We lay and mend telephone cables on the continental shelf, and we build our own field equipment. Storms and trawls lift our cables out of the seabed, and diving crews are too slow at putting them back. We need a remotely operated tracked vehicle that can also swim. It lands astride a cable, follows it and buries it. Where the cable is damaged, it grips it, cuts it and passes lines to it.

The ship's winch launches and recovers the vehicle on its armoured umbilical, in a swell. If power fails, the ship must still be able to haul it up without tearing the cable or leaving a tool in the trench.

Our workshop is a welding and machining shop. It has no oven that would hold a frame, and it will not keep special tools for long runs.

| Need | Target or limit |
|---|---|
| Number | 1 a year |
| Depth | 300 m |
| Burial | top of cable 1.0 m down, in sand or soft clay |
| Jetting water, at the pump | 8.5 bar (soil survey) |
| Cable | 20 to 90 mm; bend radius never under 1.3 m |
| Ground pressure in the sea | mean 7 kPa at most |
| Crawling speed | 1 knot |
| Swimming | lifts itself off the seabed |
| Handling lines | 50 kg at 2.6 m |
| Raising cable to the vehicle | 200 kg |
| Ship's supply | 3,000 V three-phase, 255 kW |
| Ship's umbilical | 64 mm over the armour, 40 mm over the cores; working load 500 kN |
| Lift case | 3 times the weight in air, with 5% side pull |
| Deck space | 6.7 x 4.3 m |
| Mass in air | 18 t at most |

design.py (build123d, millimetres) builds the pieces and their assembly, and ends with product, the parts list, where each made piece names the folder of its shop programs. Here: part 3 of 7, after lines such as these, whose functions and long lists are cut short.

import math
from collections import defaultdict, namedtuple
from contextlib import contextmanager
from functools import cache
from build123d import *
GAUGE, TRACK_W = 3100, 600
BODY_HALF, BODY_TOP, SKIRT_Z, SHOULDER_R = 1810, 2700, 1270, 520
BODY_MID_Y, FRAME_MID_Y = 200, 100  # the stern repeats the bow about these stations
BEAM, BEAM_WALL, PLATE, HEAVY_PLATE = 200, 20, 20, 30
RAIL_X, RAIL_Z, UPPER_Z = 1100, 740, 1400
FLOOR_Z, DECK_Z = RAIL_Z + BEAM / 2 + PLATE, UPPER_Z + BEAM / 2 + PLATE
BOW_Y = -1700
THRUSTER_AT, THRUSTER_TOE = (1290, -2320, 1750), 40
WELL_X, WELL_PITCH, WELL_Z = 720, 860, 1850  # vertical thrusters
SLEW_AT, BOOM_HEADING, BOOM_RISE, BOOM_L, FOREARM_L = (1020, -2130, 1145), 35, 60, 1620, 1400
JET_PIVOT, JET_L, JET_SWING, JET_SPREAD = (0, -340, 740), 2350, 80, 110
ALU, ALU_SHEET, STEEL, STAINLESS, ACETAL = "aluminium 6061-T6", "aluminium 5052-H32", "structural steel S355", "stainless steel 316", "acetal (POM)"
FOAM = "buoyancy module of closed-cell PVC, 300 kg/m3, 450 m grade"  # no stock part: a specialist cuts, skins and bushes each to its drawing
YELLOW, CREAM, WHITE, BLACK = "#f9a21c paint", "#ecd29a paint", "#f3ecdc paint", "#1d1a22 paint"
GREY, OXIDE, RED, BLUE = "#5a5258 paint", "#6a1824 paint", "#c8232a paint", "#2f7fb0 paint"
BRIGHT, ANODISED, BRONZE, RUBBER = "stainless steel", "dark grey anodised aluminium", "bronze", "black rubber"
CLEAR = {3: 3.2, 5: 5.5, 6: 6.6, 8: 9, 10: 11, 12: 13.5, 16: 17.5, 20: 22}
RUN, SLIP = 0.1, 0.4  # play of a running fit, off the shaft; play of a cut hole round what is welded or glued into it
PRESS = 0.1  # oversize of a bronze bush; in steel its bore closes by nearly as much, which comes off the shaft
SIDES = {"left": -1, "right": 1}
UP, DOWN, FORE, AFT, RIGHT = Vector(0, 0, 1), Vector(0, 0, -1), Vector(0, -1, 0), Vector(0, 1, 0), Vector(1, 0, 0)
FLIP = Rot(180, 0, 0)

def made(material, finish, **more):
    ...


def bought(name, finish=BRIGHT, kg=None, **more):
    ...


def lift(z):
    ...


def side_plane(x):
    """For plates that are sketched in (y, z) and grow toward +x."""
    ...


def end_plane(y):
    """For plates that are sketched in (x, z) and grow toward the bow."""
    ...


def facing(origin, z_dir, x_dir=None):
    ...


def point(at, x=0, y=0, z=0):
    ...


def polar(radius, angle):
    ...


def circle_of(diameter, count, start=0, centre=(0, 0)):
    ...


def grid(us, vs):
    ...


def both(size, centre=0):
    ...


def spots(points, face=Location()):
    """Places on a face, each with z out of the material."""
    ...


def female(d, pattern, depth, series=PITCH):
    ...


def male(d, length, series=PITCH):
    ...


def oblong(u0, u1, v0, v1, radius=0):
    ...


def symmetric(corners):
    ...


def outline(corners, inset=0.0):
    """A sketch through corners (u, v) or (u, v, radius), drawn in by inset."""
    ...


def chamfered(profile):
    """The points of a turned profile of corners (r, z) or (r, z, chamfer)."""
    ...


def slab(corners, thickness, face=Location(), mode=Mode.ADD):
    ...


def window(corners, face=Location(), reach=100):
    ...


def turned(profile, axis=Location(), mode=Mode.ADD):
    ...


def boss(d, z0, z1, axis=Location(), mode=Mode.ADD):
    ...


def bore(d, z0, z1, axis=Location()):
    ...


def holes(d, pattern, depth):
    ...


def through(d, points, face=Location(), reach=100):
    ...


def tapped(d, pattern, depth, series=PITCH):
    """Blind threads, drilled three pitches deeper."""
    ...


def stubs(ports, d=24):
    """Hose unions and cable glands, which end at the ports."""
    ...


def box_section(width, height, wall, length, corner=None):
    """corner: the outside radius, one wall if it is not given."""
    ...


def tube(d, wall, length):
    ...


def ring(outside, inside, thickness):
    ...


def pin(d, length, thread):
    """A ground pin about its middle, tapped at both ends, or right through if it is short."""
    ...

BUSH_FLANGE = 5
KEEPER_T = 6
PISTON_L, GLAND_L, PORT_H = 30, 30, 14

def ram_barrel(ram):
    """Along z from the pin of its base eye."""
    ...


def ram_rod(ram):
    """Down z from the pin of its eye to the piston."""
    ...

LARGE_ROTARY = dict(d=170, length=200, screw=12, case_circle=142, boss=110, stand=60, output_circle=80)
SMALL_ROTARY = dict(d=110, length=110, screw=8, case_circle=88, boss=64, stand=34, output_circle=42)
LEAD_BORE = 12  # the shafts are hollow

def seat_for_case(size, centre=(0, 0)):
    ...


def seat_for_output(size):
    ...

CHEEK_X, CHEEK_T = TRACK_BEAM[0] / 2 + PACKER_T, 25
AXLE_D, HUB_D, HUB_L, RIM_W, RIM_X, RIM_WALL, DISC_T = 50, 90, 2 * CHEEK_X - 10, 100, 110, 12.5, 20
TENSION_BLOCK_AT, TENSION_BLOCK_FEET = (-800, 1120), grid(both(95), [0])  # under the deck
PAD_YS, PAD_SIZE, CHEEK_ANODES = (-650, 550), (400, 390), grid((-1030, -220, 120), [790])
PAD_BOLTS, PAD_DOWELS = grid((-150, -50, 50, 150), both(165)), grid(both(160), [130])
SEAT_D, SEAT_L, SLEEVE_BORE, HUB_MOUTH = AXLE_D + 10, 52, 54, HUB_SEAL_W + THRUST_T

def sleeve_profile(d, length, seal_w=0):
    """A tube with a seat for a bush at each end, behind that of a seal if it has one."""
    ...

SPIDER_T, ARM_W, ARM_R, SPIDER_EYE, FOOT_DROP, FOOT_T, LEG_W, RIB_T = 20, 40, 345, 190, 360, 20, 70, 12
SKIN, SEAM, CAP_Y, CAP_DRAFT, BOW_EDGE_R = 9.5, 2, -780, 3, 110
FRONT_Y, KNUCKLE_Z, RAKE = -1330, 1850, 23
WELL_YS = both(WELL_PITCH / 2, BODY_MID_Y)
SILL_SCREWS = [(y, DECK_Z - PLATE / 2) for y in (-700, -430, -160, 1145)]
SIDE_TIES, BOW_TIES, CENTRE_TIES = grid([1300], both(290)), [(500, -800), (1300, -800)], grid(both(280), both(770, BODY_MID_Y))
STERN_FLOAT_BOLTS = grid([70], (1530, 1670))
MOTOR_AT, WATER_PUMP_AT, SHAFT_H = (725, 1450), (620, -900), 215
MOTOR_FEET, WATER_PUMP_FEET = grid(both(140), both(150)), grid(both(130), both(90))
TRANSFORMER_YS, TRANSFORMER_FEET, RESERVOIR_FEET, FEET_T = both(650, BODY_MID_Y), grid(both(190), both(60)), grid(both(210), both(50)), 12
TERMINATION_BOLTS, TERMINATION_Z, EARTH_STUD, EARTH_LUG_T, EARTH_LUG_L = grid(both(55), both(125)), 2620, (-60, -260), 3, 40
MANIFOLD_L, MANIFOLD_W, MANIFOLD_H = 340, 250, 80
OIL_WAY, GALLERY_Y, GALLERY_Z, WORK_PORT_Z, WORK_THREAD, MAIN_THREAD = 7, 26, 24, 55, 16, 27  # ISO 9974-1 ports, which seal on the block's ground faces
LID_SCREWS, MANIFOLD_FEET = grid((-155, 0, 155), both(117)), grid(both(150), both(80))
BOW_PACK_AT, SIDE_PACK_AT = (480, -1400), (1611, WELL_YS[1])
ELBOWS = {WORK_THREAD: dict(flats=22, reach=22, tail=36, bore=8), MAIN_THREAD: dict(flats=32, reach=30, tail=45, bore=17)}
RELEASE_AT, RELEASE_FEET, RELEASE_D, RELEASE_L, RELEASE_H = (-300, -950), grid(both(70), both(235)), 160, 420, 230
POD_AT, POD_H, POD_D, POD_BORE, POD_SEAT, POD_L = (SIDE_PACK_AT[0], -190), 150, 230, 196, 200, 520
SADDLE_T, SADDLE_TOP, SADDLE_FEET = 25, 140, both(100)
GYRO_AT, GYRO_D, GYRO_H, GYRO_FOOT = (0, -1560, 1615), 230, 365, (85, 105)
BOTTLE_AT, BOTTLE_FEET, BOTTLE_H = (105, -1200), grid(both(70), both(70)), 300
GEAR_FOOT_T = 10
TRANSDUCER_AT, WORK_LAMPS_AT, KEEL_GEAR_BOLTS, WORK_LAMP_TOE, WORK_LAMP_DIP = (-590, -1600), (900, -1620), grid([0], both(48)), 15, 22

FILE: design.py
KEEL_GEAR = [("Altimeter transducer", Pos(*TRANSDUCER_AT, RAIL_Z - BEAM / 2) * FLIP),
             *(("Work lamp", Pos(s * WORK_LAMPS_AT[0], WORK_LAMPS_AT[1], RAIL_Z - BEAM / 2) * Rot(0, 0, 90 + s * (90 + WORK_LAMP_TOE)) * FLIP) for s in SIDES.values())]
WORK_LAMP_AXIS = lift(38) * Rot(0, 90 - WORK_LAMP_DIP, 0)


def keel_foot():
    slab(oblong(-22, 22, -62, 62, 10), GEAR_FOOT_T)
    through(CLEAR[10], KEEL_GEAR_BOLTS)


@bought("echo sounder transducer 500 kHz, 6 degree beam, 0.3 to 50 m", BLACK, 0.6)
def make_altimeter_transducer():
    with BuildPart() as piece:
        keel_foot()
        turned([(0, 0), (32, 0), (32, 48, 4), (0, 48)])
    return piece.part


@bought("subsea LED work lamp 24 V 20 W, 2000 lm, 80 degree flood, on an angled foot", BLACK, 0.7)
def make_work_lamp():
    with BuildPart() as piece:
        keel_foot()
        slab(oblong(-18, 18, -12, 12), 30)
        turned([(0, -30), (24, -30, 3), (24, 25), (30, 32), (30, 55), (25, 55), (25, 52), (0, 52)], WORK_LAMP_AXIS)
    return piece.part


ANODE_T, ANODE_BOLTS = 15, grid(both(100), [0])


def anode_bolts(places):
    return [(x + u, y) for x, y in places for u, _ in ANODE_BOLTS]


@bought("zinc anode 2 kg", "#e8e2d4 paint", material="zinc")
def make_anode():
    with BuildPart() as piece:
        extrude(outline(oblong(-130, 130, -42, 42, 20)), ANODE_T, taper=12)
        through(CLEAR[10], ANODE_BOLTS)
    return piece.part


GUARD, GUARD_T, GUARD_BOLTS = [(480, 990, 10), (500, 760, 20), (995, 705, 10), (995, 850), (1070, 850, 10), (1050, 990, 10)], 10, grid((600, 900), [790])


@made(ALU, WHITE)
def make_guard_plate():
    with BuildPart() as piece:
        slab(GUARD, GUARD_T)
        through(CLEAR[10], GUARD_BOLTS)
    return piece.part


# ---------------------------------------------------------------- camera on its pan and tilt unit
CAMERA_AT, PAN_BOLTS, TILT_Z, PLATFORM_Z, CAMERA_BOLTS, LENS_H = (420, -1990, 1060), grid(both(48), both(48)), 105, 85, grid(both(54), [0]), 48
PAN_TILT = "oil-filled pan and tilt unit 24 V 20 W, worm gear motors 30 Nm, with potentiometers"


@bought(PAN_TILT, ANODISED, 1.5)
def make_pan_base():
    with BuildPart() as piece:
        slab(oblong(-60, 60, -60, 60, 10), GEAR_FOOT_T)
        boss(50, 0, 60)
        through(CLEAR[8], PAN_BOLTS)
    return piece.part


@bought(PAN_TILT, ANODISED, 3.5)
def make_pan_housing():
    with BuildPart() as piece:
        turned([(0, GEAR_FOOT_T), (45, GEAR_FOOT_T), (45, 150, 10), (0, 150)])
        bore(50 + RUN, 0, 61)
        through(30 + RUN, [(0, TILT_Z)], side_plane(0))
    return piece.part


@bought(PAN_TILT, BRIGHT, 1, threads=female(8, spots(CAMERA_BOLTS, lift(PLATFORM_Z)), 20))
def make_tilt_saddle():
    with BuildPart() as piece:
        slab(symmetric([(45.1, 73), (45.1, -25), (64, -25), (64, PLATFORM_Z)]), 50, end_plane(25))
        boss(30, -50, 50, side_plane(0))
        holes(8, spots(CAMERA_BOLTS, lift(PLATFORM_Z)), 20)
    return piece.part


@bought("subsea television camera with LED ring light, 24 V 15 W", GREY, 2.5)
def make_camera():
    with BuildPart() as piece:
        slab(oblong(-66, 66, -25, 25, 6), GEAR_FOOT_T)
        turned([(0, -95), (40, -95, 4), (40, 70), (47, 70), (47, 105), (44, 105), (44, 102), (36, 102), (36, 105), (34, 105), (30, 95), (0, 95)], end_plane(0) * Pos(0, LENS_H))
        through(CLEAR[8], CAMERA_BOLTS)
    return piece.part


# ---------------------------------------------------------------- cable grab on its ram
GRAB_RAM_Z, GRAB_REACH, GRAB_STROKE, GRAB_Z, GRAB_ROD = 1500, 200, 645, 865, 40
GRAB_BORE_TOP = GRAB_STROKE + PISTON_L - 450
GRAB_RAM_BOLTS, GRAB_HEAD_BOLTS = grid(both(52), (-42, 92)), grid([0], (85, 125))
GRAB_RAM_NAME = "hydraulic cylinder 63 x 645 with square non-rotating rod, load-holding valve, reliefs set to 6 kN, and draw-wire potentiometer"
FIXED_JAW = [(-25, 145, 8), (25, 145, 8), (62, 40, 20), (62, -45, 20), (0, -78), (-52, -105, 25), (-52, -160, 25), (10, -195, 5), (10, -215, 5), (-90, -180, 30), (-90, -70, 30), (-62, 40, 20)]
MOVING_JAW, JAW_T = [(-36, 36, 20), (36, 36, 20), (90, -70, 30), (90, -180, 30), (-10, -215, 5), (-10, -195, 5), (52, -160, 25), (52, -105, 25), (-36, -50, 20)], 12


@bought(GRAB_RAM_NAME, "#a08868 paint", 26)
def make_grab_barrel():
    upright = lift(GRAB_REACH) * Rot(-90, 0, 0)
    with BuildPart() as piece:
        slab(oblong(-75, 75, -64, 114, 10), PLATE)
        slab(oblong(-28, 28, -60, 60, 6), GRAB_REACH)
        boss(76, -480, GRAB_BORE_TOP + 15, upright)
        boss(110, 20, 55, Pos(0, 190, GRAB_REACH))
        bore(76, 48, 55, Pos(0, 190, GRAB_REACH))
        bore(63, GRAB_BORE_TOP - GRAB_STROKE - PISTON_L, GRAB_BORE_TOP, upright)
        slab(oblong(*both((GRAB_ROD + RUN) / 2), *both((GRAB_ROD + RUN) / 2)), 40, upright * lift(-481), Mode.SUBTRACT)
        through(CLEAR[16], GRAB_RAM_BOLTS)
    return piece.part


@bought(GRAB_RAM_NAME, "chrome", 9)
def make_grab_rod():
    """About the grab's pivot."""
    top = GRAB_RAM_Z + GRAB_BORE_TOP - GRAB_Z
    with BuildPart() as piece:
        slab(oblong(*both(GRAB_ROD / 2), 65, top), GRAB_ROD, lift(-GRAB_ROD / 2))
        boss(63 - RUN, top - PISTON_L, top, Rot(-90, 0, 0))
        through(CLEAR[12], GRAB_HEAD_BOLTS)
    return piece.part


@made(STAINLESS, WHITE)
def make_fixed_jaw():
    with BuildPart() as piece:
        slab(FIXED_JAW, PLATE)
        seat_for_case(SMALL_ROTARY)
        through(12, GRAB_HEAD_BOLTS)
    return piece.part


@made(STAINLESS, WHITE)
def make_moving_jaw():
    with BuildPart() as piece:
        slab(MOVING_JAW, JAW_T)
        seat_for_output(SMALL_ROTARY)
    return piece.part


# ---------------------------------------------------------------- cutter on its swing arm
CUTTER_PIVOT, CUTTER_RISE, CUTTER_ARM, LIGHT_BOX, PADDLE_T = (-735, 980), 16, (50, 590), (50, 60, 6), 12
CUTTER_BOLTS, CUTTER_STROKE, CUTTER_T, CUTTER_BORE, CUTTER_ROD = grid(both(38), both(38)), 100, 100, 80, 40
PISTON_X, BLADE_X, MOUTH_XS, THROAT, BLADE_YS, BLADE_T = 25, 175, (290, 392), 42, (-68, 50), 12  # the blade spans the whole mouth, and runs in a groove in its throat
CUTTER_NAME = "hydraulic guillotine cable cutter 100 mm, 350 kN, cylinder 80 with 700 bar intensifier and pilot-operated dump valve"
CUTTER_THREADS = [facing((0, u, v), -RIGHT) for u, v in CUTTER_BOLTS]
CUTTER_PORTS = [facing((x, -92 - PORT_H, 20), FORE) for x in (70, 120)]


@made(ALU, CREAM)
def make_cutter_paddle():
    with BuildPart() as piece:
        boss(92, 0, HEAVY_PLATE)
        slab([(0, -46), (70, -46, 100), (170, -33, 8), (170, 33, 8), (70, 46, 100), (0, 46)], HEAVY_PLATE)
        seat_for_output(SMALL_ROTARY)
    return piece.part


@made(ALU, GREY)
def make_cutter_arm():
    with BuildPart() as piece:
        box_section(*LIGHT_BOX, CUTTER_ARM[1] - CUTTER_ARM[0])
    return piece.part


@made(ALU, GREY)
def make_cutter_flange():
    with BuildPart() as piece:
        slab(oblong(-55, 55, *both(CUTTER_T / 2), 8), PADDLE_T)
        through(CLEAR[10], CUTTER_BOLTS)
    return piece.part

@bought(CUTTER_NAME, "#4a3a3c paint", 20, threads=female(10, CUTTER_THREADS, 22))
def make_cutter_body():
    """x runs on from the arm: cylinder, with the intensifier under it, and a frame whose mouth opens downward."""
    (lip, anvil), along = MOUTH_XS, side_plane(0)
    with BuildPart() as piece:
        slab(oblong(*both(CUTTER_T / 2), *both(CUTTER_T / 2), 8), PISTON_X, along)
        boss(CUTTER_T - 1, 0, BLADE_X, along)
        slab(oblong(-92, -30, -5, 45, 10), 110, side_plane(40))
        slab([(BLADE_X, -75), (lip, -75, 8), (lip, THROAT, 8), (anvil, THROAT, 8), (anvil, -75, 8), (anvil + 45, -75, 25), (anvil + 65, 122, 50), (250, 122, 30), (BLADE_X, 58)],
             CUTTER_T, lift(-CUTTER_T / 2))
        stubs(CUTTER_PORTS)
        bore(CUTTER_BORE, PISTON_X, PISTON_X + PISTON_L + CUTTER_STROKE, along)
        bore(CUTTER_ROD + RUN, PISTON_X, BLADE_X + CUTTER_STROKE + 1, along)
        window(oblong(BLADE_X - 1, anvil, BLADE_YS[0] - RUN / 2, BLADE_YS[1] + RUN / 2), reach=(BLADE_T + RUN) / 2)
        holes(10, CUTTER_THREADS, 22)
    return piece.part


@bought(CUTTER_NAME, "steel", 3.5)
def make_cutter_blade():
    edge, half = MOUTH_XS[1] - CUTTER_STROKE, BLADE_T / 2
    with BuildPart() as piece:
        slab([(BLADE_X, -half), (edge - 15, -half), (edge, 0), (edge - 15, half), (BLADE_X, half)], BLADE_YS[1] - BLADE_YS[0], end_plane(BLADE_YS[1]))
        boss(CUTTER_ROD, PISTON_X, BLADE_X, side_plane(0))
        boss(CUTTER_BORE - RUN, PISTON_X, PISTON_X + PISTON_L, side_plane(0))
    return piece.part


# ---------------------------------------------------------------- sensor arms: the tilt of their pivots brings them level when they point ahead
SENSOR_PIVOT, SENSOR_TILT, SENSOR_BAR, SENSOR_D, SENSOR_WALL, SENSOR_DROP, SENSOR_LUG_X = (1130, -2340, 722), 12, (-270, 820), 50, 5, 40, 46
SENSOR_LEAD_HOLE, COIL_L = [facing((0, -SENSOR_D / 2, -SENSOR_BAR[0]), FORE)], 200


@made(ALU, CREAM)
def make_sensor_hub():
    with BuildPart() as piece:
        slab(oblong(-65, 65, -38, 38, 8), PADDLE_T)
        through(LEAD_BORE, [(0, 0)])
        seat_for_output(SMALL_ROTARY)
    return piece.part


@made(ALU, GREY)
def make_sensor_lug():
    with BuildPart() as piece:
        slab(symmetric([(37, -SENSOR_DROP), (37, 38, 34)]), PADDLE_T)
        through(SENSOR_D + SLIP, [(0, 0)])
    return piece.part


@made("PVC", "#3a3038 plastic")
def make_sensor_bar():
    with BuildPart() as piece:
        tube(SENSOR_D, SENSOR_WALL, SENSOR_BAR[1] - SENSOR_BAR[0])
        holes(LEAD_BORE, SENSOR_LEAD_HOLE, SENSOR_D / 2)
    return piece.part


@bought("potted three-axis cable-tracking probe: three fluxgate coils at right angles, for tones of 10 to 100 Hz, with preamplifiers, 24 V 1 W", WHITE, 0.8)
def make_tracking_coil():
    """The flats are set level in the working pose. The upright and the cross coil of each probe give a bearing on the cable, the two bearings its offset and depth, the third coil its skew."""
    with BuildPart() as piece:
        turned([(0, -COIL_L), (19.9, -COIL_L, 1), (19.9, 0), (SENSOR_D / 2, 0), (SENSOR_D / 2, 20, 4), (0, 20)])
        for v in both(SENSOR_D / 2):
            window(oblong(*both(4, v), 6, 30), side_plane(0))
    return piece.part


# ---------------------------------------------------------------- boom, sketched in its own plane about the shoulder
SHOULDER, FOLD = (100, 295), (BOOM_L, -70)
BOOM_D, BOOM_WALL, BOOM_TUBE, BOSS_D, BOSS_L = 100, 8, (-55, BOOM_L - 110), 70, 112
TURRET_GAP = BOSS_L + 2 * BUSH_FLANGE + 1
TURRET_FLOOR = LARGE_ROTARY["stand"] + HEAVY_PLATE - SHOULDER[1]
TURRET_CHEEK = [(-160, TURRET_FLOOR), (-15, TURRET_FLOOR), (52, -20, 30), (52, 50, 40), (-45, 50, 40)]
RAM_FOOT, RAM_HEAD, LUG_BUSH_D = (41, -155), (610, -108), 36
BOOM_RAM = dict(barrel=62, bore=50, rod=28, pin=30, eye=60, width=52, stroke=240, closed=490)
BOOM_RAM_NAME = "hydraulic cylinder 50/28 x 240, 210 bar, clevis ends, with load-holding valve and stroke potentiometer"
COLLARS, COLLAR_D, COLLAR_EYE = (350, 870, 1110), 132, (-66, 66)
BOOM_BOSS = [(25, -BOSS_L / 2, 1), (BOSS_D / 2, -BOSS_L / 2, 1), (BOSS_D / 2, BOSS_L / 2, 1), (25, BOSS_L / 2, 1)]
HEAD_PLATE = [(-220, 29.3), (-110, 29.3), (-110, -50, 20), (-40, -100, 50), (70, -95, 40), (205, 10, 14), (172, 62, 14), (108, 25, 8), (90, 55, 8), (155, 92, 14), (122, 145, 14), (50, 105, 30),
              (-110, 128), (-110, 110.7), (-220, 110.7)]  # about the fold axis, with a tang and two fairlead horns
HOOK = [(-60, -28.8), (0, -28.8), (0, -38), (60, -25, 20), (130, -40, 30), (130, 55, 30), (60, 55, 5), (60, 35, 5), (102, 30, 12), (102, -8, 12), (50, 5, 20), (0, 38), (0, 28.8), (-60, 28.8)]
FOREARM_START, FOREARM_BOX = 65, (70, 50, 6)
GUSSET, GUSSET_Y = [(0, PLATE / 2), (120, PLATE / 2), (120, 18), (25, 40), (0, 40)], 30
SHOULDER_PIN, CLEVIS_PIN = (40, TURRET_GAP + 2 * PLATE, 10), (BOOM_RAM["pin"], BOOM_RAM["width"], 10)


def with_clevis(part, stem):
    """A ram's eye, slotted for a lug; stem: 1 if the ram runs on along z, -1 if against it."""
    with BuildPart() as piece:
        add(part)
        with Locations((0, 0, stem * 28)):
            Box(BOOM_RAM["width"], 40, 56)
        with Locations((0, 0, 0)):
            Box(PLATE + 1, 100, 88, mode=Mode.SUBTRACT)
        through(BOOM_RAM["pin"], [(0, 0)], side_plane(0))
    return piece.part


@bought(BOOM_RAM_NAME, CREAM, 5)
def make_boom_barrel():
    return with_clevis(ram_barrel(BOOM_RAM), 1)


@bought(BOOM_RAM_NAME, "chrome", 3)
def make_boom_rod():
    return with_clevis(ram_rod(BOOM_RAM), -1)


@made(ALU, CREAM)
def make_turret_base():
    with BuildPart() as piece:
        slab([(-85, -88, 24), (110, -88, 10), (172, -25, 10), (172, 25, 10), (110, 88, 10), (-85, 88, 24)], HEAVY_PLATE)
        seat_for_output(LARGE_ROTARY)
    return piece.part


@made(ALU, CREAM)
def make_turret_cheek():
    with BuildPart() as piece:
        slab(TURRET_CHEEK, PLATE)
        through(SHOULDER_PIN[0], [(0, 0)])
    return piece.part


def ram_lug(height, back, ahead, *chin):
    with BuildPart() as piece:
        slab([(-back, -height), (ahead, -height), *chin, (33, 36, 30), (-33, 36, 30)], PLATE)
        through(LUG_BUSH_D, [(0, 0)])
    return piece.part


@made(ALU, CREAM)
def make_turret_lug():
    return ram_lug(RAM_FOOT[1] - TURRET_FLOOR, 190, 12, (14, -36), (33, -18))  # the chin clears the ram when the boom is down


@made(ALU, CREAM)
def make_boom_lug():
    return ram_lug(-RAM_HEAD[1] - BOOM_D / 2, 45, 110)


@bought("bronze plain bearing 30 x 36 x 20, ISO 4379", BRONZE, material="phosphor bronze")
def make_lug_bush():
    return ring(LUG_BUSH_D + PRESS, BOOM_RAM["pin"], PLATE)


@made(ALU, CREAM)
def make_boom_tube():
    with BuildPart() as piece:
        tube(BOOM_D, BOOM_WALL, BOOM_TUBE[1] - BOOM_TUBE[0])
        through(BOSS_D + SLIP, [(0, -BOOM_TUBE[0])], side_plane(0))
    return piece.part


@made(ALU, CREAM)
def make_boom_boss():
    with BuildPart() as piece:
        turned(BOOM_BOSS)
    return piece.part


@made(ALU, WHITE)
def make_boom_collar():
    """Its eye carries the hoses."""
    with BuildPart() as piece:
        boss(COLLAR_D, 0, PLATE)
        boss(96, 0, PLATE, Pos(*COLLAR_EYE))
        through(BOOM_D + SLIP, [(0, 0)])
        through(50, [COLLAR_EYE])
    return piece.part


@made(ALU, "#c79a62 paint")
def make_boom_head():
    with BuildPart() as piece:
        slab(HEAD_PLATE, PLATE)
        seat_for_case(LARGE_ROTARY)
    return piece.part


@made(ALU, "#c79a62 paint")
def make_boom_gusset():
    with BuildPart() as piece:
        slab(GUSSET, PADDLE_T)
    return piece.part


@made(ALU, CREAM)
def make_forearm_paddle():
    with BuildPart() as piece:
        boss(120, 0, HEAVY_PLATE)
        slab([(0, -60), (70, -60, 100), (260, -44, 6), (260, 44, 6), (70, 60, 100), (0, 60)], HEAVY_PLATE)
        seat_for_output(LARGE_ROTARY)
    return piece.part


@made(ALU, YELLOW)
def make_forearm():
    with BuildPart() as piece:
        box_section(*FOREARM_BOX, FOREARM_L - 100 - FOREARM_START)
    return piece.part


@made(ALU, GREY)
def make_line_hook():
    with BuildPart() as piece:
        slab(HOOK, PLATE)
    return piece.part


@made(STAINLESS, BRIGHT)
def make_shoulder_pin():
    return pin(*SHOULDER_PIN)


@made(STAINLESS, BRIGHT)
def make_clevis_pin():
    return pin(*CLEVIS_PIN)


# ---------------------------------------------------------------- jet tool, sketched in (y, z) about its pivot as stowed, all
CARRIER_HALF, BAR_D, GUIDE, SPREAD_AT = 360, 100, (300, 0), (150, 0)
SLIDER_BUSH_D, SLIDER_FIXTURE = BAR_D + 10, grid((120, 380), [70])
PIVOT_TUBE_D, GUIDE_D = BAR_D - 0.3, BAR_D - 1  # the guide bar's play takes up the welded spacing of the two bars
PIVOT_TUBE = sleeve_profile(PIVOT_TUBE_D, 2 * CARRIER_HALF)
CUP_D, CUP_L, CUP_DEPTH, CUP_FLANGE, CUP_BOLTS = 70, 44, 22, 10, [polar(47, angle) for angle in (135, 225)]
CUP_X = CARRIER_HALF + PLATE + BUSH_FLANGE + 1 + CUP_L  # the outer faces of the lugs; the tool has 1 of end float each way
AXLE_CUP = [(CLEAR[20] / 2, CUP_DEPTH - CUP_L), (AXLE_D / 2, CUP_DEPTH - CUP_L), (AXLE_D / 2, -CUP_L, 1), ((CUP_D - RUN) / 2, -CUP_L, 1), ((CUP_D - RUN) / 2, 0), (58, 0, 1),
            (58, CUP_FLANGE, 1), (CLEAR[20] / 2, CUP_FLANGE)]
JET_AXLE, GUIDE_BAR = (AXLE_D - PRESS, 2 * (CUP_X - CUP_L + CUP_DEPTH), 20), (GUIDE_D + RUN, 2 * CARRIER_HALF, 20)
JET_BOX, JET_ARM_X, JET_ARM_Z, JET_HEEL, INLET, BEND_R = (120, 160, 8), 150, 180, 100, (89, 5, 70), 76
INLET_DIP = 10  # the elbows are turned down, so that they lead toward the pumps when the tool is lowered
NOZZLE_YS = [JET_L - 60 - 160 * k for k in range(10)]
NOZZLE_SEATS = [facing((0, -JET_BOX[1] / 2, y - JET_HEEL), FORE) for y in NOZZLE_YS]
NOZZLE_FEED, NOZZLE_BORE, NOZZLE_TURN = 16, 11, 45  # every other nozzle is turned inboard, and cuts the soil under the cable
BACKWASH = [facing((0, JET_BOX[1] / 2, NOZZLE_YS[1] - JET_HEEL), AFT)]  # this jet points aft, and keeps the trench fluid as far as the depressor
NOZZLE_STEM = [(10, 1 - PLATE, 1.5), (10, 0), (15, 0, 0.5)]
SLIDER = [(-82, -82, 75), (365, -82, 75), (520, 245, 20), (75, 245, 15), (75, 110, 30), (-82, 75, 75)]
CRANK, CRANK_GAP, LIFT_RAM_FOOT = (-244, 291), 50, (-1100, 291)
CRANK_PLATE = [(-60, -82, 70), (385, -82, 75), (385, 82, 75), (100, 120, 100), (-50, 290, 80), (-270, 375, 45), (-325, 285, 45)]
LIFT_RAM = dict(barrel=78, bore=63, rod=40, pin=40, eye=90, width=CRANK_GAP - 1, stroke=500, closed=850)
LIFT_RAM_NAME = "hydraulic cylinder 63/40 x 500, 210 bar, bushed eyes, with load-holding valve and stroke potentiometer"
CRANK_PIN = (LIFT_RAM["pin"], CRANK_GAP + 2 * PLATE, 10)
SPREAD_BOLTS, SPREAD_ROD_L = circle_of(84, 4, 45), 225
SPREAD_RAM_NAME = "hydraulic cylinder 40/25 x 110, front flange, with load-holding valve, reliefs set to 90 bar and stroke potentiometer"
DIVIDER_AT, DIVIDER_FEET = (200, -790), grid(both(75), [0])
DIVIDER_PORTS = [*(facing((u, -40 - PORT_H, 45), FORE) for u in both(25)), *(facing((u, 40 + PORT_H, 45), AFT) for u in (-45, -15, 15, 45))]


@made(STAINLESS, BRIGHT)
def make_pivot_tube():
    with BuildPart() as piece:
        turned(PIVOT_TUBE)
    return piece.part


@made(STAINLESS, BRIGHT)
def make_jet_axle():
    return pin(*JET_AXLE)


@made(STAINLESS, BRIGHT)
def make_guide_bar():
    return pin(*GUIDE_BAR)


@made(STAINLESS, BRIGHT)
def make_crank_pin():
    return pin(*CRANK_PIN)


@made(STAINLESS, BRIGHT)
def make_axle_cup():
    """It goes through a lug of the frame and over the end of the jet axle."""
    with BuildPart() as piece:
        turned(AXLE_CUP)
        through(CLEAR[8], CUP_BOLTS)
    return piece.part


@made(STAINLESS, GREY)
def make_crank_plate():
    """The two bars are welded into the pair in a fixture that holds them parallel at the sliders' spacing."""
    with BuildPart() as piece:
        slab(CRANK_PLATE, PLATE)
        through(PIVOT_TUBE_D + SLIP, [(0, 0)])
        through(GUIDE_D + SLIP, [GUIDE])
        through(LIFT_RAM["pin"] + 0.2, [CRANK])
    return piece.part


@made(STAINLESS, GREY)
def make_carrier_plate():
    with BuildPart() as piece:
        slab(oblong(-70, 365, -70, 70, 60), PLATE)
        through(SEAT_D + SLIP, [(0, 0)])
        through(CLEAR[20], [GUIDE])
        through(28, [SPREAD_AT])
        through(8, SPREAD_BOLTS, Pos(*SPREAD_AT))
    return piece.part


@made(STAINLESS, GREY)
def make_jet_slider():
    with BuildPart() as piece:
        slab(SLIDER, PLATE)
        through(SLIDER_BUSH_D, [(0, 0), GUIDE])
        through(20, [SPREAD_AT])
        through(CLEAR[6], SLIDER_FIXTURE)
    return piece.part


@bought(f"graphite-plugged bronze plain bearing {BAR_D} x {SLIDER_BUSH_D} x {PLATE}", BRONZE, material="phosphor bronze")
def make_slider_bush():
    return ring(SLIDER_BUSH_D + PRESS, BAR_D, PLATE)


@made(STAINLESS, GREY)
def make_jet_arm():
    with BuildPart() as piece:
        box_section(*JET_BOX, JET_L - JET_HEEL)
        holes(NOZZLE_FEED, NOZZLE_SEATS + BACKWASH, JET_BOX[2])
    return piece.part


@made(STAINLESS, GREY)
def make_nozzle_rail():
    with BuildPart() as piece:
        slab(oblong(-30, 30, NOZZLE_YS[-1] - 40, NOZZLE_YS[0] + 40, 20), PLATE)
        through(20, grid([0], NOZZLE_YS))
    return piece.part


def jet_end(opening):
    with BuildPart() as piece:
        slab(oblong(*both(JET_BOX[0] / 2), *both(JET_BOX[1] / 2), JET_BOX[2]), KEEPER_T)
        if opening:
            through(opening, [(0, 0)])
    return piece.part


@made(STAINLESS, GREY)
def make_jet_toe():
    return jet_end(0)


@made(STAINLESS, GREY)
def make_jet_heel():
    return jet_end(INLET[0] - 2 * INLET[1])


@bought("short-radius butt-welding elbow DN80, 90 degrees", GREY, material=STAINLESS)
def make_jet_elbow():
    with BuildPart() as piece:
        with BuildSketch():
            Circle(INLET[0] / 2)
            Circle(INLET[0] / 2 - INLET[1], mode=Mode.SUBTRACT)
        revolve(axis=Axis((BEND_R, 0, 0), AFT), revolution_arc=90)
    return piece.part


@made(STAINLESS, GREY)
def make_jet_inlet():
    with BuildPart() as piece:
        tube(*INLET)  # DN80 pipe
    return piece.part


@bought(f"jetting nozzle M20, bore {NOZZLE_BORE}, stainless", kg=0.07, threads=male(20, PLATE - 1))
def make_nozzle():
    with BuildPart() as piece:
        turned([(0, 1 - PLATE), *NOZZLE_STEM, (15, 6), (9, 16), (0, 16)])
        through(NOZZLE_BORE, [(0, 0)])
    return piece.part


@bought(f"jetting nozzle M20, bore {NOZZLE_BORE}, with a lockable {NOZZLE_TURN} degree head, stainless", kg=0.13, threads=male(20, PLATE - 1))
def make_angled_nozzle():
    outlet = lift(10) * Rot(0, NOZZLE_TURN, 0)
    with BuildPart() as piece:
        turned([(0, 1 - PLATE), *NOZZLE_STEM, (15, 22, 5), (0, 22)])
        boss(18, 0, 22, outlet)
        bore(NOZZLE_BORE + 2, -PLATE, 16)
        bore(NOZZLE_BORE, 0, 22, outlet)
    return piece.part


@bought("hydraulic flow divider and combiner 50:50, in a ported block", ANODISED, 2.5)
def make_flow_divider():
    """It keeps the two jet arms in step; their rams' reliefs level them at each end of the stroke."""
    with BuildPart() as piece:
        slab(oblong(-90, 90, -20, 20, 8), GEAR_FOOT_T)
        slab(oblong(-60, 60, -40, 40, 4), 70)
        through(CLEAR[8], DIVIDER_FEET)
        stubs(DIVIDER_PORTS)
    return piece.part


@bought(LIFT_RAM_NAME, BLACK, 14)
def make_lift_barrel():
    return ram_barrel(LIFT_RAM)


@bought(LIFT_RAM_NAME, "chrome", 9.5)
def make_lift_rod():
    return ram_rod(LIFT_RAM)


SPREAD_INSIDE = SPREAD_ROD_L - (CARRIER_HALF - JET_ARM_X - JET_BOX[0] / 2)


@bought(SPREAD_RAM_NAME, BLACK, 3.5)
def make_spread_barrel():
    with BuildPart() as piece:
        boss(104, 0, GEAR_FOOT_T)
        boss(56, 0, SPREAD_INSIDE + JET_SPREAD + 15)
        bore(40, SPREAD_INSIDE - PISTON_L, SPREAD_INSIDE + JET_SPREAD)
        bore(25 + RUN, 0, SPREAD_INSIDE)
        through(CLEAR[8], SPREAD_BOLTS)
    return piece.part


@bought(SPREAD_RAM_NAME, "chrome", 1.2, threads=male(20, PLATE))
def make_spread_rod():
    with BuildPart() as piece:
        boss(20, -PLATE, 0)
        boss(25, 0, SPREAD_ROD_L)
        boss(40 - RUN, SPREAD_ROD_L - PISTON_L, SPREAD_ROD_L)
    return piece.part


# ---------------------------------------------------------------- depressor, sketched in (y, z) about its pivot as stowed, all
# A trough that opens downward and trails the jet arms. Right down, it holds the cable 1180 deep and 2440 behind the trench's face, where an S of two 1500 bends brings it.
# It castors on a king pin, so that it follows the trench as the vehicle steers, and its flared mouth gathers the cable from anywhere between the jet arms.
DEPRESSOR_PIVOT, DEPRESSOR_SWING, CASTOR_SWING, CABLE_BEND_R = (0, 615, 820), 65, 25, 1500
TROUGH_START, TROUGH_STRAIGHT, TROUGH_ARC, TROUGH_TAIL = 150, 1250, 68, 40
TROUGH_W, TROUGH_T, TROUGH_DEPTH, BACK_TOP, BACK_END, BACK_T = TURRET_GAP, 8, 60, 100, 1200, 10
ARC_CENTRE, FLARE_START, FLARE_STEP, FLARES = Pos(TROUGH_STRAIGHT, CABLE_BEND_R), 25, 14, 3  # the mouth begins outside the sweep of the jet arms
FLARE_W, FLARE_T, FLARE_ANGLE, RIM_ROD, RIM_BEND_R = 180, 6, 45, 20, 40
HANGER_Y, HANGER_Z, HANGER_BOX, CASTOR_BOX, CASTOR_TOE, CASTOR_L = 380, 830, (140, 140, 15), (80, 120, 10), 60, 460
HANGER_L = UPPER_Z - BEAM / 2 - HANGER_Z
KING_REACH, GUDGEON_HALF, KNUCKLE_T, KNUCKLE_ZS = 50, 55, 40, (905, 1180)
KING_Y = HANGER_Y + HANGER_BOX[1] / 2 + KING_REACH
GUDGEON_ZS = (KNUCKLE_ZS[0] - KNUCKLE_T / 2 - BUSH_FLANGE - HEAVY_PLATE, KNUCKLE_ZS[1] + KNUCKLE_T / 2 + BUSH_FLANGE + 1)  # 1 of end float
KING_PIN, FLAG_BOLTS = (SHOULDER_PIN[0], GUDGEON_ZS[1] + HEAVY_PLATE - GUDGEON_ZS[0], 10), grid(both(34), [-14])
TUNNEL_CAMERA = end_plane(-HANGER_BOX[1] / 2) * Pos(0, 70)  # on the hanger, looking down at the cable between the jet arms and the mouth
DEPRESSOR_FOOT, DEPRESSOR_HEAD = (125, 250), (680, 185)
DEPRESSOR_RAM = {**BOOM_RAM, "stroke": 300, "closed": 556}
DEPRESSOR_RAM_NAME = "hydraulic cylinder 50/28 x 300, 210 bar, clevis ends, with load-holding valve, 70 bar relief on the down stroke and stroke potentiometer"
STRUT, STRUT_Z, STRUT_OUT, STRUT_REACH = {**BOOM_RAM, "stroke": 140, "closed": 336, "ports": (20,)}, 1120, 100, 90
STRUT_NAME = "self-centring spring strut, cylinder 50/28 x 140, 3 kN preload each way, stainless, clevis ends, with stroke potentiometer"


def trough_line(start, v, *end_radius):
    """The corners of a line that lies v above the face on which the cable runs."""
    radius = CABLE_BEND_R - v
    tangent = radius * math.tan(math.radians(TROUGH_ARC / 2))
    run, rise = polar(tangent + TROUGH_TAIL, TROUGH_ARC)
    return [(start, v, *end_radius), (TROUGH_STRAIGHT + tangent, v, radius), (TROUGH_STRAIGHT + tangent + run, v + rise, *end_radius)]


def on_arc(radius, angle):
    """A point about the centre of the trough's arc, so many degrees from its start."""
    return tuple(point(ARC_CENTRE, *polar(radius, angle - 90)))[:2]


def flare_place(k, side):
    """On the lower edge of a side plate: x runs along it, y down the slope, z toward the cable."""
    outward, (slope, rise) = Vector(*polar(1, FLARE_START + (k + 0.5) * FLARE_STEP - 90)), polar(1, FLARE_ANGLE)
    edge = ARC_CENTRE.position + outward * (CABLE_BEND_R + TROUGH_DEPTH) + UP * side * (TROUGH_W + TROUGH_T) / 2
    return facing(edge, outward * rise - UP * side * slope, UP.cross(outward) * side)


def flare_half(y, z=0):
    """Half the length of a flare between its mitres."""
    slope, rise = polar(1, FLARE_ANGLE)
    return (CABLE_BEND_R + TROUGH_DEPTH + y * slope + z * rise) * math.tan(math.radians(FLARE_STEP / 2))


def rim_corners():
    """The way of the rod round the free edges of one side's flares, about the middle flare."""
    last, r, z = flare_place(FLARES // 2, 1).inverse() * flare_place(FLARES - 1, 1), RIM_ROD / 2, FLARE_T / 2
    low = flare_half(FLARE_W + r, z)
    half = [point(last, x, y, z) for x, y in ((flare_half(r, z) + r, r), (low + r, FLARE_W + r), (-low, FLARE_W + r))]
    return symmetric([tuple(corner) for corner in half])


@made(STAINLESS, GREY)
def make_depressor_plate():
    """Ahead of the mouth it ends flush with the shoe, and the seam is ground round."""
    top, mitres = BACK_TOP + 10, [FLARE_START + k * FLARE_STEP for k in range(FLARES + 1)]
    nose = [(100, top, 100), (-55, 50, 45), (-55, -50, 45), (40, -50, 60)]
    throat = [on_arc((CABLE_BEND_R + TROUGH_DEPTH) / math.cos(math.radians(FLARE_STEP / 2)), angle) for angle in mitres]
    with BuildPart() as piece:
        slab(trough_line(TROUGH_START, 0) + trough_line(TROUGH_START, top, 20)[:0:-1] + nose, TROUGH_T)
        slab(throat + [on_arc(CABLE_BEND_R - top / 2, angle) for angle in (*mitres[::-1], FLARE_START - FLARE_STEP / 2)], TROUGH_T)
        through(SHOULDER_PIN[0], [(0, 0)])
    return piece.part


@made(STAINLESS, GREY)
def make_flare_plate():
    return plain_plate(symmetric([(flare_half(0), 0), (flare_half(FLARE_W), FLARE_W, RIM_BEND_R - 5)]), FLARE_T)


@made(STAINLESS, GREY)
def make_flare_rim():
    """It keeps every cut edge of the mouth off the cable."""
    with BuildPart() as piece:
        with BuildLine() as path:
            FilletPolyline(*rim_corners(), radius=RIM_BEND_R)
        with BuildSketch(Plane(path.wire() ^ 0)):
            Circle(RIM_ROD / 2)
        sweep(path=path.wire())
    return piece.part


@made(STAINLESS, GREY)
def make_depressor_shoe():
    """The rolled roof of the trough, along x."""
    with BuildPart() as piece:
        slab(trough_line(TROUGH_START, 0) + trough_line(TROUGH_START, TROUGH_T)[::-1], TROUGH_W, end_plane(TROUGH_W / 2))
    return piece.part


@made(STAINLESS, GREY)
def make_depressor_back():
    return plain_plate(oblong(TROUGH_START, BACK_END, *both(TROUGH_W / 2)), BACK_T)


@made(STAINLESS, GREY)
def make_depressor_lug():
    return ram_lug(DEPRESSOR_HEAD[1] - BACK_TOP, 45, 200)


DEPRESSOR_PIN = (SHOULDER_PIN[0], TROUGH_W + 2 * TROUGH_T, 10)


@made(STAINLESS, BRIGHT)
def make_depressor_pin():
    return pin(*DEPRESSOR_PIN)


@made(ALU, BLACK)
def make_hanger():
    with BuildPart() as piece:
        box_section(*HANGER_BOX, HANGER_L)
        holes(8, spots(CAMERA_BOLTS, TUNNEL_CAMERA), HANGER_BOX[2])
    return piece.part


@made(ALU, BLACK)
def make_gudgeon():
    with BuildPart() as piece:
        slab(symmetric([(GUDGEON_HALF, -KING_REACH), (45, 45, 40)]), HEAVY_PLATE)
        through(KING_PIN[0], [(0, 0)])
        through(10, FLAG_BOLTS)
    return piece.part


@made(ALU, BLACK)
def make_knuckle():
    """It is notched round the castor post. At each end of the swing one of its shoulders meets the hanger."""
    cos, sin = polar(1, CASTOR_SWING)
    shoulder, post = (GUDGEON_HALF * sin - KING_REACH) / cos, DEPRESSOR_PIVOT[1] - KING_Y
    with BuildPart() as piece:
        slab(symmetric([(18, -45), (GUDGEON_HALF, shoulder), (GUDGEON_HALF, post + 30, 5)]), KNUCKLE_T)
        window(oblong(*both((CASTOR_BOX[0] + SLIP) / 2), *both(CASTOR_BOX[1] / 2, post), CASTOR_BOX[2]))
        through(KING_PIN[0] + 10, [(0, 0)])
    return piece.part


@made(STAINLESS, BRIGHT)
def make_king_pin():
    return pin(*KING_PIN)


@made(STAINLESS, BRIGHT)
def make_king_pin_flag():
    """It holds the king pin up, and from turning."""
    with BuildPart() as piece:
        slab(symmetric([(50, -30, 10), (50, 0, 10), (18, 24, 15)]), KEEPER_T)
        through(CLEAR[10], [(0, 0), *FLAG_BOLTS])
    return piece.part


@made(ALU, BLACK)
def make_castor_post():
    with BuildPart() as piece:
        box_section(*CASTOR_BOX, CASTOR_L)
        through(BOSS_D + SLIP, [(0, CASTOR_TOE)], side_plane(0))
    return piece.part


@made(ALU, BLACK)
def make_hanger_lug():
    return ram_lug(DEPRESSOR_FOOT[0] - CASTOR_BOX[1] / 2, 140, 60)


@made(ALU, BLACK)
def make_strut_lug():
    near, far = both(50, STRUT_REACH)
    with BuildPart() as piece:
        slab([(near, -STRUT_OUT), (far, -STRUT_OUT), (far, 20 - STRUT_OUT, 10), (33, -55, 20), (33, 36, 30), (-36, 36, 30), (-36, -45, 30)], PLATE)
        through(LUG_BUSH_D, [(0, 0)])
    return piece.part


@bought(STRUT_NAME, BRIGHT, 4)
def make_strut_barrel():
    return with_clevis(ram_barrel(STRUT), 1)


@bought(STRUT_NAME, "chrome", 2.2)
def make_strut_rod():
    return with_clevis(ram_rod(STRUT), -1)


@bought(DEPRESSOR_RAM_NAME, BLACK, 5.5)
def make_depressor_barrel():
    return with_clevis(ram_barrel(DEPRESSOR_RAM), 1)


@bought(DEPRESSOR_RAM_NAME, "chrome", 3.3)
def make_depressor_rod():
    return with_clevis(ram_rod(DEPRESSOR_RAM), -1)


# ---------------------------------------------------------------- frame: aluminium box sections, all but two of them sealed, open aft for the jet tool
# The sealed ones are extruded with a haunch in each inside corner, so that at the rated 300 m the sea loads them to half the yield strength that a weld leaves.
BEAM_OUTLINE, BEAM_HOLLOW = oblong(*both(BEAM / 2), *both(BEAM / 2), BEAM_WALL), chamfered(oblong(*both(BEAM / 2 - BEAM_WALL), *both(BEAM / 2 - BEAM_WALL), 25))
RAIL_L, CROSS_L, CROSS_YS = 2 * (FRAME_MID_Y - BOW_Y), 2 * RAIL_X - BEAM, (BOW_Y + BEAM / 2, -650)
PAD_X = GAUGE / 2 - CHEEK_X - CHEEK_T - PLATE
OUTRIGGER_L, STUB_L, STUB_YS = PAD_X - RAIL_X - BEAM / 2, 550, both(300, MOTOR_AT[1])
POST_PITCH, POST_L, UPPER_BEAM_L, LIFT_POST_L = 1150, UPPER_Z - RAIL_Z - BEAM, 3480, 1280
POST_YS = [BODY_MID_Y + k * POST_PITCH for k in (-1, 0, 1)]
ANODES_AT, DECK_ANODES, FLOOR_ANODES, FLOOD_D = [(-690, 760), (-330, 705)], grid((250, 600, 950), [1590]), grid([0], both(50)), 14
BOW_BEAM_THREADS = [facing((BEAM / 2, RAIL_Z - z, x + CROSS_L / 2), RIGHT) for x, z in GUARD_BOLTS + anode_bolts(ANODES_AT)]
BOW_BEAM_THREADS += [facing((CROSS_YS[0] - p.position.Y, BEAM / 2, p.position.X + CROSS_L / 2), AFT) for _, at in KEEL_GEAR for p in spots(KEEL_GEAR_BOLTS, at)]
POST_THREADS = [facing((u, -BEAM / 2, TERMINATION_Z + v - UPPER_Z - BEAM / 2), FORE) for u, v in [*TERMINATION_BOLTS, EARTH_STUD]]
BRACKET_X, BRACKET_Y, BRACKET_TOP = 1150, -2000, THRUSTER_AT[2] - FOOT_DROP - FOOT_T - PLATE
BRACKET_POST = (80, 120, 10)  # takes the twist of a thruster's bracket
BRACKET_FLOODS = [facing((-BRACKET_POST[0] / 2, 0, z), -RIGHT) for z in (40, 470)]
BRACKET_HEEL = (BRACKET_X - BRACKET_POST[0], BOW_Y + BRACKET_POST[1])
BRACKET_WEB = [(BOW_Y - PLATE, 700), (BRACKET_Y, 700), (BRACKET_Y, BRACKET_TOP), (BRACKET_HEEL[1], BRACKET_TOP), (-1400, 900, 30), (-1400, FLOOR_Z - PLATE), (BOW_Y - PLATE, FLOOR_Z - PLATE)]
BRACKET_FACE = [(1060, 700, 8), (1200, 670, 8), (1190, 950, 15), (1262, 962, 20), (1270, 1130, 200), (1330, 1280, 80), (1330, BRACKET_TOP), (1135, BRACKET_TOP), (1135, 760, 20), (1060, 745, 8)]
BRACKET_SEAT = [(BRACKET_HEEL[0], BOW_Y, 60), (*BRACKET_HEEL, 10), (1190, BRACKET_HEEL[1], 20), (1540, -2185, 15), (1290, -2480, 15), (1140, -2352, 15), (1215, -2200, 60),
                (1135, -2020), (1135, -1880, 60)]
BRACKET_KNEE, KNEE_X = [(BRACKET_Y - PLATE, 1150), (BRACKET_Y - PLATE, BRACKET_TOP), (-2330, BRACKET_TOP), (-2330, BRACKET_TOP - 20)], 1240
PEDESTAL_XS, APRON_Y, PEDESTAL_Z = (915, 1135), -2235, 805
SLEW_SHELF = [(BRACKET_X, -1800), (1060, -1800, 20), (PEDESTAL_XS[0], -1950, 40), *grid(PEDESTAL_XS, [APRON_Y - PLATE]), (PEDESTAL_XS[1], BRACKET_Y), (BRACKET_X, BRACKET_Y)]
SLEW_KNEE = [(PEDESTAL_XS[1], PEDESTAL_Z), (PEDESTAL_XS[1], SLEW_AT[2]), (PEDESTAL_XS[0], SLEW_AT[2]), (PEDESTAL_XS[0], 1050, 100), (1000, PEDESTAL_Z, 20)]
RACK_OUTLINE = symmetric([(990, FLOOR_Z), (990, 1440, 20), (830, 1450), (800, 1545, 20), (400, 1560), (370, 1625, 15)])
RACK_WINDOWS = [oblong(-650, -130, 900, 1260, 30), oblong(-950, -700, 1080, 1400, 30), oblong(-70, 290, 900, 1200, 30), oblong(325, 445, 890, 980, 30),
                oblong(40, 560, 1250, 1400, 30), oblong(-290, -220, 1420, 1585, 30)]
DECK_EDGE_Y, STAY_X, STAY_ROOT_Y = FRONT_Y + SKIN + SEAM, GYRO_FOOT[0] - PLATE / 2, POST_YS[0] - BEAM / 2
RACK_STAY = [(BOW_Y + PLATE, 1410), (STAY_ROOT_Y, UPPER_Z - BEAM / 2 + BEAM_WALL), (STAY_ROOT_Y, DECK_Z - 2 * PLATE), (STAY_ROOT_Y - PLATE, DECK_Z - PLATE), (DECK_EDGE_Y - SEAM, DECK_Z - PLATE),
             (DECK_EDGE_Y - 100, GYRO_AT[2], 40), (BOW_Y + PLATE, GYRO_AT[2])]
STAY_THREADS = [facing((y, GYRO_AT[2], PLATE / 2), AFT) for y in both(GYRO_FOOT[1], GYRO_AT[1])]
JET_LUG = [(CROSS_YS[1] + BEAM / 2 - JET_PIVOT[1], -80), (65, -65, 55), (65, 65, 55), (CROSS_YS[1] + BEAM / 2 - JET_PIVOT[1], 80)]
PYLON_X, PYLON_W = WELL_X - FOOT_DROP - FOOT_T, 240
DECK_SLOTS = [oblong(*both(19, SIDE_PACK_AT[0] + u), *both(150, SIDE_PACK_AT[1]), 15) for u in both(MANIFOLD_W / 2 + ELBOWS[WORK_THREAD]["reach"])] + \
             [oblong(*both(60, SIDE_PACK_AT[0]), y, y + 70, 15) for y in (-650, 330, SIDE_PACK_AT[1] + MANIFOLD_L / 2 + 2)] + \
             [oblong(238, 314, *both(half, y), 25) for half, v in ((60, 630), (140, 245)) for y in both(v, BODY_MID_Y)] + [oblong(110, 195, *both(70, y), 25) for y in both(960, BODY_MID_Y)]
# The lift path is sized for 3 g with a side pull of 5%, and for 1 g with the umbilical 10 degrees off: a fork on each post takes the side pull's moment as a couple.
# The bolts stand 45 off the post, clear of a 16 fillet weld with a socket on their heads.
LIFT_PLATE, LIFT_BOLTS, LIFT_CAP_T, LIFT_BASE_T, LUG_T, LIFT_PIN_H = oblong(-178, 178, -125, 125, 25), grid(both(145), (-90, 0, 90)), 50, 40, 70, 90
LIFTING_BEAM_YS, LIFTING_BEAM_ZS, FLANGE_W, GIRDER_T, STIFFENER_T, HOOK_Y = (-1085, 1540), (3125, 3410), 170, 25, 15, 150
EAR_X, EAR_W, EAR_ROOT, EYE_R, NECK_W = (LUG_T + 1) / 2, 180, 150, 75, 220
LIFT_PIN = (60, 2 * (EAR_X + GIRDER_T), 20)
LIFT_PIN_Z = UPPER_Z + BEAM / 2 + LIFT_POST_L + LIFT_CAP_T + LIFT_BASE_T + LIFT_PIN_H

STIFFENER_YS, GUIDE_TUBE = [HOOK_Y, *(y for post in POST_YS[::2] for y in both((EAR_W + STIFFENER_T) / 2, post))], (40, 4, 560)
HOOK_Z, FORK_GAP, FORK_LEG, TRUNNION_Z, SOCKET_D = LIFTING_BEAM_ZS[1] + 110, 3 * GIRDER_T + 2, 40, 230, 160
FORK_EYE_R, FORK_CROWN_ZS, TRUNNION_D = 75, (85, 130), 70
CORES_D, ARMOUR_WIRE, ARMOUR_LAYERS = 40, 4, 3  # the lift umbilical: layers of galvanised 1770 wire round the sheathed cores
ARMOUR_D = CORES_D + 2 * ARMOUR_LAYERS * ARMOUR_WIRE
SOCKET_FOOT, BASKET_Z, BASKET_L, BASKET_NOSE_D, BEND_STIFFENER_L = 65, 40, 5 * ARMOUR_D, 110, 340
SOCKET_PIN, SOCKET_GLAND = (LIFT_PIN[0], FORK_GAP + 2 * FORK_LEG, 20), [facing((SOCKET_D / 2 + PORT_H, 0, 0), RIGHT)]
HOOK_EYE_D = SOCKET_PIN[0] + 1  # loose, as an eye for a shackle is
SOCKET_NAME = f"gimballed armour termination for a {ARMOUR_D} mm lift umbilical, forged 42CrMo4, resin-potted, working load 500 kN, breaking load 2000 kN, with bend stiffener"


def thruster_place(side):
    """A bow thruster: toed in, with its motor ahead and inboard."""
    return Pos(side * THRUSTER_AT[0], *THRUSTER_AT[1:]) * Rot(0, 0, -side * THRUSTER_TOE) * Rot(90, 0, 0)


def vent(length):
    return facing((0, BEAM / 2, length / 2), AFT)


def flood_holes(length):
    return [facing((0, BEAM / 2, 40), AFT), facing((-BEAM / 2, -70, length - 40), -RIGHT)]


def frame_member(length):
    """A length of the box section along z, with a tapped vent. After welding the member is leak-tested through the vent, which is then plugged."""
    with BuildPart() as piece:
        slab(BEAM_OUTLINE, length)
        slab(BEAM_HOLLOW, length, mode=Mode.SUBTRACT)
        holes(12, [vent(length)], BEAM_WALL)
    return piece.part


def flooded_member(length, d, threads):
    """One whose wall is tapped right through is left open to the sea."""
    with BuildPart() as piece:
        box_section(BEAM, BEAM, BEAM_WALL, length)
        holes(FLOOD_D, flood_holes(length), BEAM_WALL)
        holes(d, threads, BEAM_WALL)
    return piece.part


@made(ALU, GREY)
def make_lower_rail():
    return frame_member(RAIL_L)


@made(ALU, GREY)
def make_bow_beam():
    return flooded_member(CROSS_L, 10, BOW_BEAM_THREADS)


@made(ALU, GREY)
def make_cross_beam():
    return frame_member(CROSS_L)


@made(ALU, GREY)
def make_outrigger():
    return frame_member(OUTRIGGER_L)


@made(ALU, GREY)
def make_stub_beam():
    return frame_member(STUB_L)


@made(ALU, BLACK)
def make_post():
    return frame_member(POST_L)


@made(ALU, BLACK)
def make_upper_beam():
    return frame_member(UPPER_BEAM_L)


@made(ALU, BLACK)
def make_upper_rail():
    return frame_member(POST_PITCH - BEAM)


@made(ALU, BLACK)
def make_bow_lift_post():
    return flooded_member(LIFT_POST_L, 12, POST_THREADS)


@made(ALU, BLACK)
def make_stern_lift_post():
    return frame_member(LIFT_POST_L)


@made(ALU, GREY)
def make_beam_cap():
    with BuildPart() as piece:
        slab(BEAM_OUTLINE, PLATE)
    return piece.part


@made(ALU, GREY)
def make_track_pad():
    with BuildPart() as piece:
        slab(oblong(*both(PAD_SIZE[0] / 2), *both(PAD_SIZE[1] / 2), 30), PLATE)
        through(CLEAR[20], PAD_BOLTS)
        through(16, PAD_DOWELS)
    return piece.part


BELLY_T, KEEL_BOLTS, WING_BOLTS = 175, symmetric([(200, -950), (850, -1250)]), grid([1450], (-740, -100))
PUMP_HOLES, PACK_HOLES = (symmetric([(x + u, y + v) for u, v in feet]) for (x, y), feet in ((WATER_PUMP_AT, WATER_PUMP_FEET), (BOW_PACK_AT, MANIFOLD_FEET)))


@made(ALU, BLACK)
def make_bow_floor():
    with BuildPart() as piece:
        slab(oblong(*both(CROSS_L / 2 - 10), BOW_Y, CROSS_YS[1] + BEAM / 2 - 30), PLATE)
        through(CLEAR[16], PUMP_HOLES)
        through(CLEAR[10], PACK_HOLES)
        through(16, KEEL_BOLTS)
        through(8, DIVIDER_FEET, Pos(*DIVIDER_AT))
        through(12, RELEASE_FEET, Pos(*RELEASE_AT))
    return piece.part


@bought(FOAM + ", keel", BLACK, 74)
def make_keel_float():
    """Its wide holes let a socket reach the bolts above it."""
    with BuildPart() as piece:
        slab(oblong(*both(CROSS_L / 2 - 15), CROSS_YS[0] + BEAM / 2 + 10, CROSS_YS[1] - BEAM / 2 - 10, 20), BELLY_T)
        through(50, PUMP_HOLES + PACK_HOLES, reach=BELLY_T)
        through(20, KEEL_BOLTS, reach=BELLY_T)
    return piece.part


@made(ALU, BLACK)
def make_motor_floor():
    with BuildPart() as piece:
        slab(oblong(-260, 260, -370, 370, 20), PLATE)
        through(CLEAR[16], MOTOR_FEET)
        through(10, anode_bolts(FLOOR_ANODES))
    return piece.part


DECK_TIES = [(x, y + well) for well in WELL_YS for x, y in SIDE_TIES] + [p for x, y in BOW_TIES for p in ((x, y), (x, 2 * BODY_MID_Y - y))] + [p for p in CENTRE_TIES if p[0] > 0]
SILL_THREADS = [facing((BODY_HALF - SKIN, y, PLATE / 2), RIGHT) for y, _ in SILL_SCREWS]
SADDLE_YS = both((POD_L - SADDLE_T) / 2, POD_AT[1])


@made(ALU, BLACK)
def make_deck():
    """One half; the other is the same plate turned over."""
    bow_half = [(BODY_HALF - SKIN, CAP_Y), (BODY_HALF - 50, DECK_EDGE_Y, 130), (0, DECK_EDGE_Y), (0, POST_YS[0] - BEAM / 2),
                (BEAM / 2, POST_YS[0] - BEAM / 2, 15), (BEAM / 2, POST_YS[0] + BEAM / 2, 15), (0, POST_YS[0] + BEAM / 2)]
    with BuildPart() as piece:
        slab(bow_half + [(c[0], 2 * BODY_MID_Y - c[1], *c[2:]) for c in bow_half[::-1]], PLATE)
        through(620, grid([WELL_X], WELL_YS))
        for corners in DECK_SLOTS:
            window(corners)
        through(CLEAR[16], DECK_TIES)
        through(12, [(u, v + y) for y in TRANSFORMER_YS for u, v in TRANSFORMER_FEET[2:]] + [(u, v + BODY_MID_Y) for u, v in RESERVOIR_FEET[2:]])
        through(CLEAR[10], MANIFOLD_FEET, Pos(*SIDE_PACK_AT) * Rot(0, 0, 90))
        through(CLEAR[10], grid(SADDLE_FEET, SADDLE_YS), Pos(POD_AT[0], 0))
        through(16, WING_BOLTS + STERN_FLOAT_BOLTS)
        through(10, anode_bolts(DECK_ANODES))
        through(8, BOTTLE_FEET, Pos(*BOTTLE_AT))
        through(8, TENSION_BLOCK_FEET, Pos(-TENSION_BLOCK_AT[0], TENSION_BLOCK_AT[1]))
        tapped(8, SILL_THREADS, 20)
    return piece.part
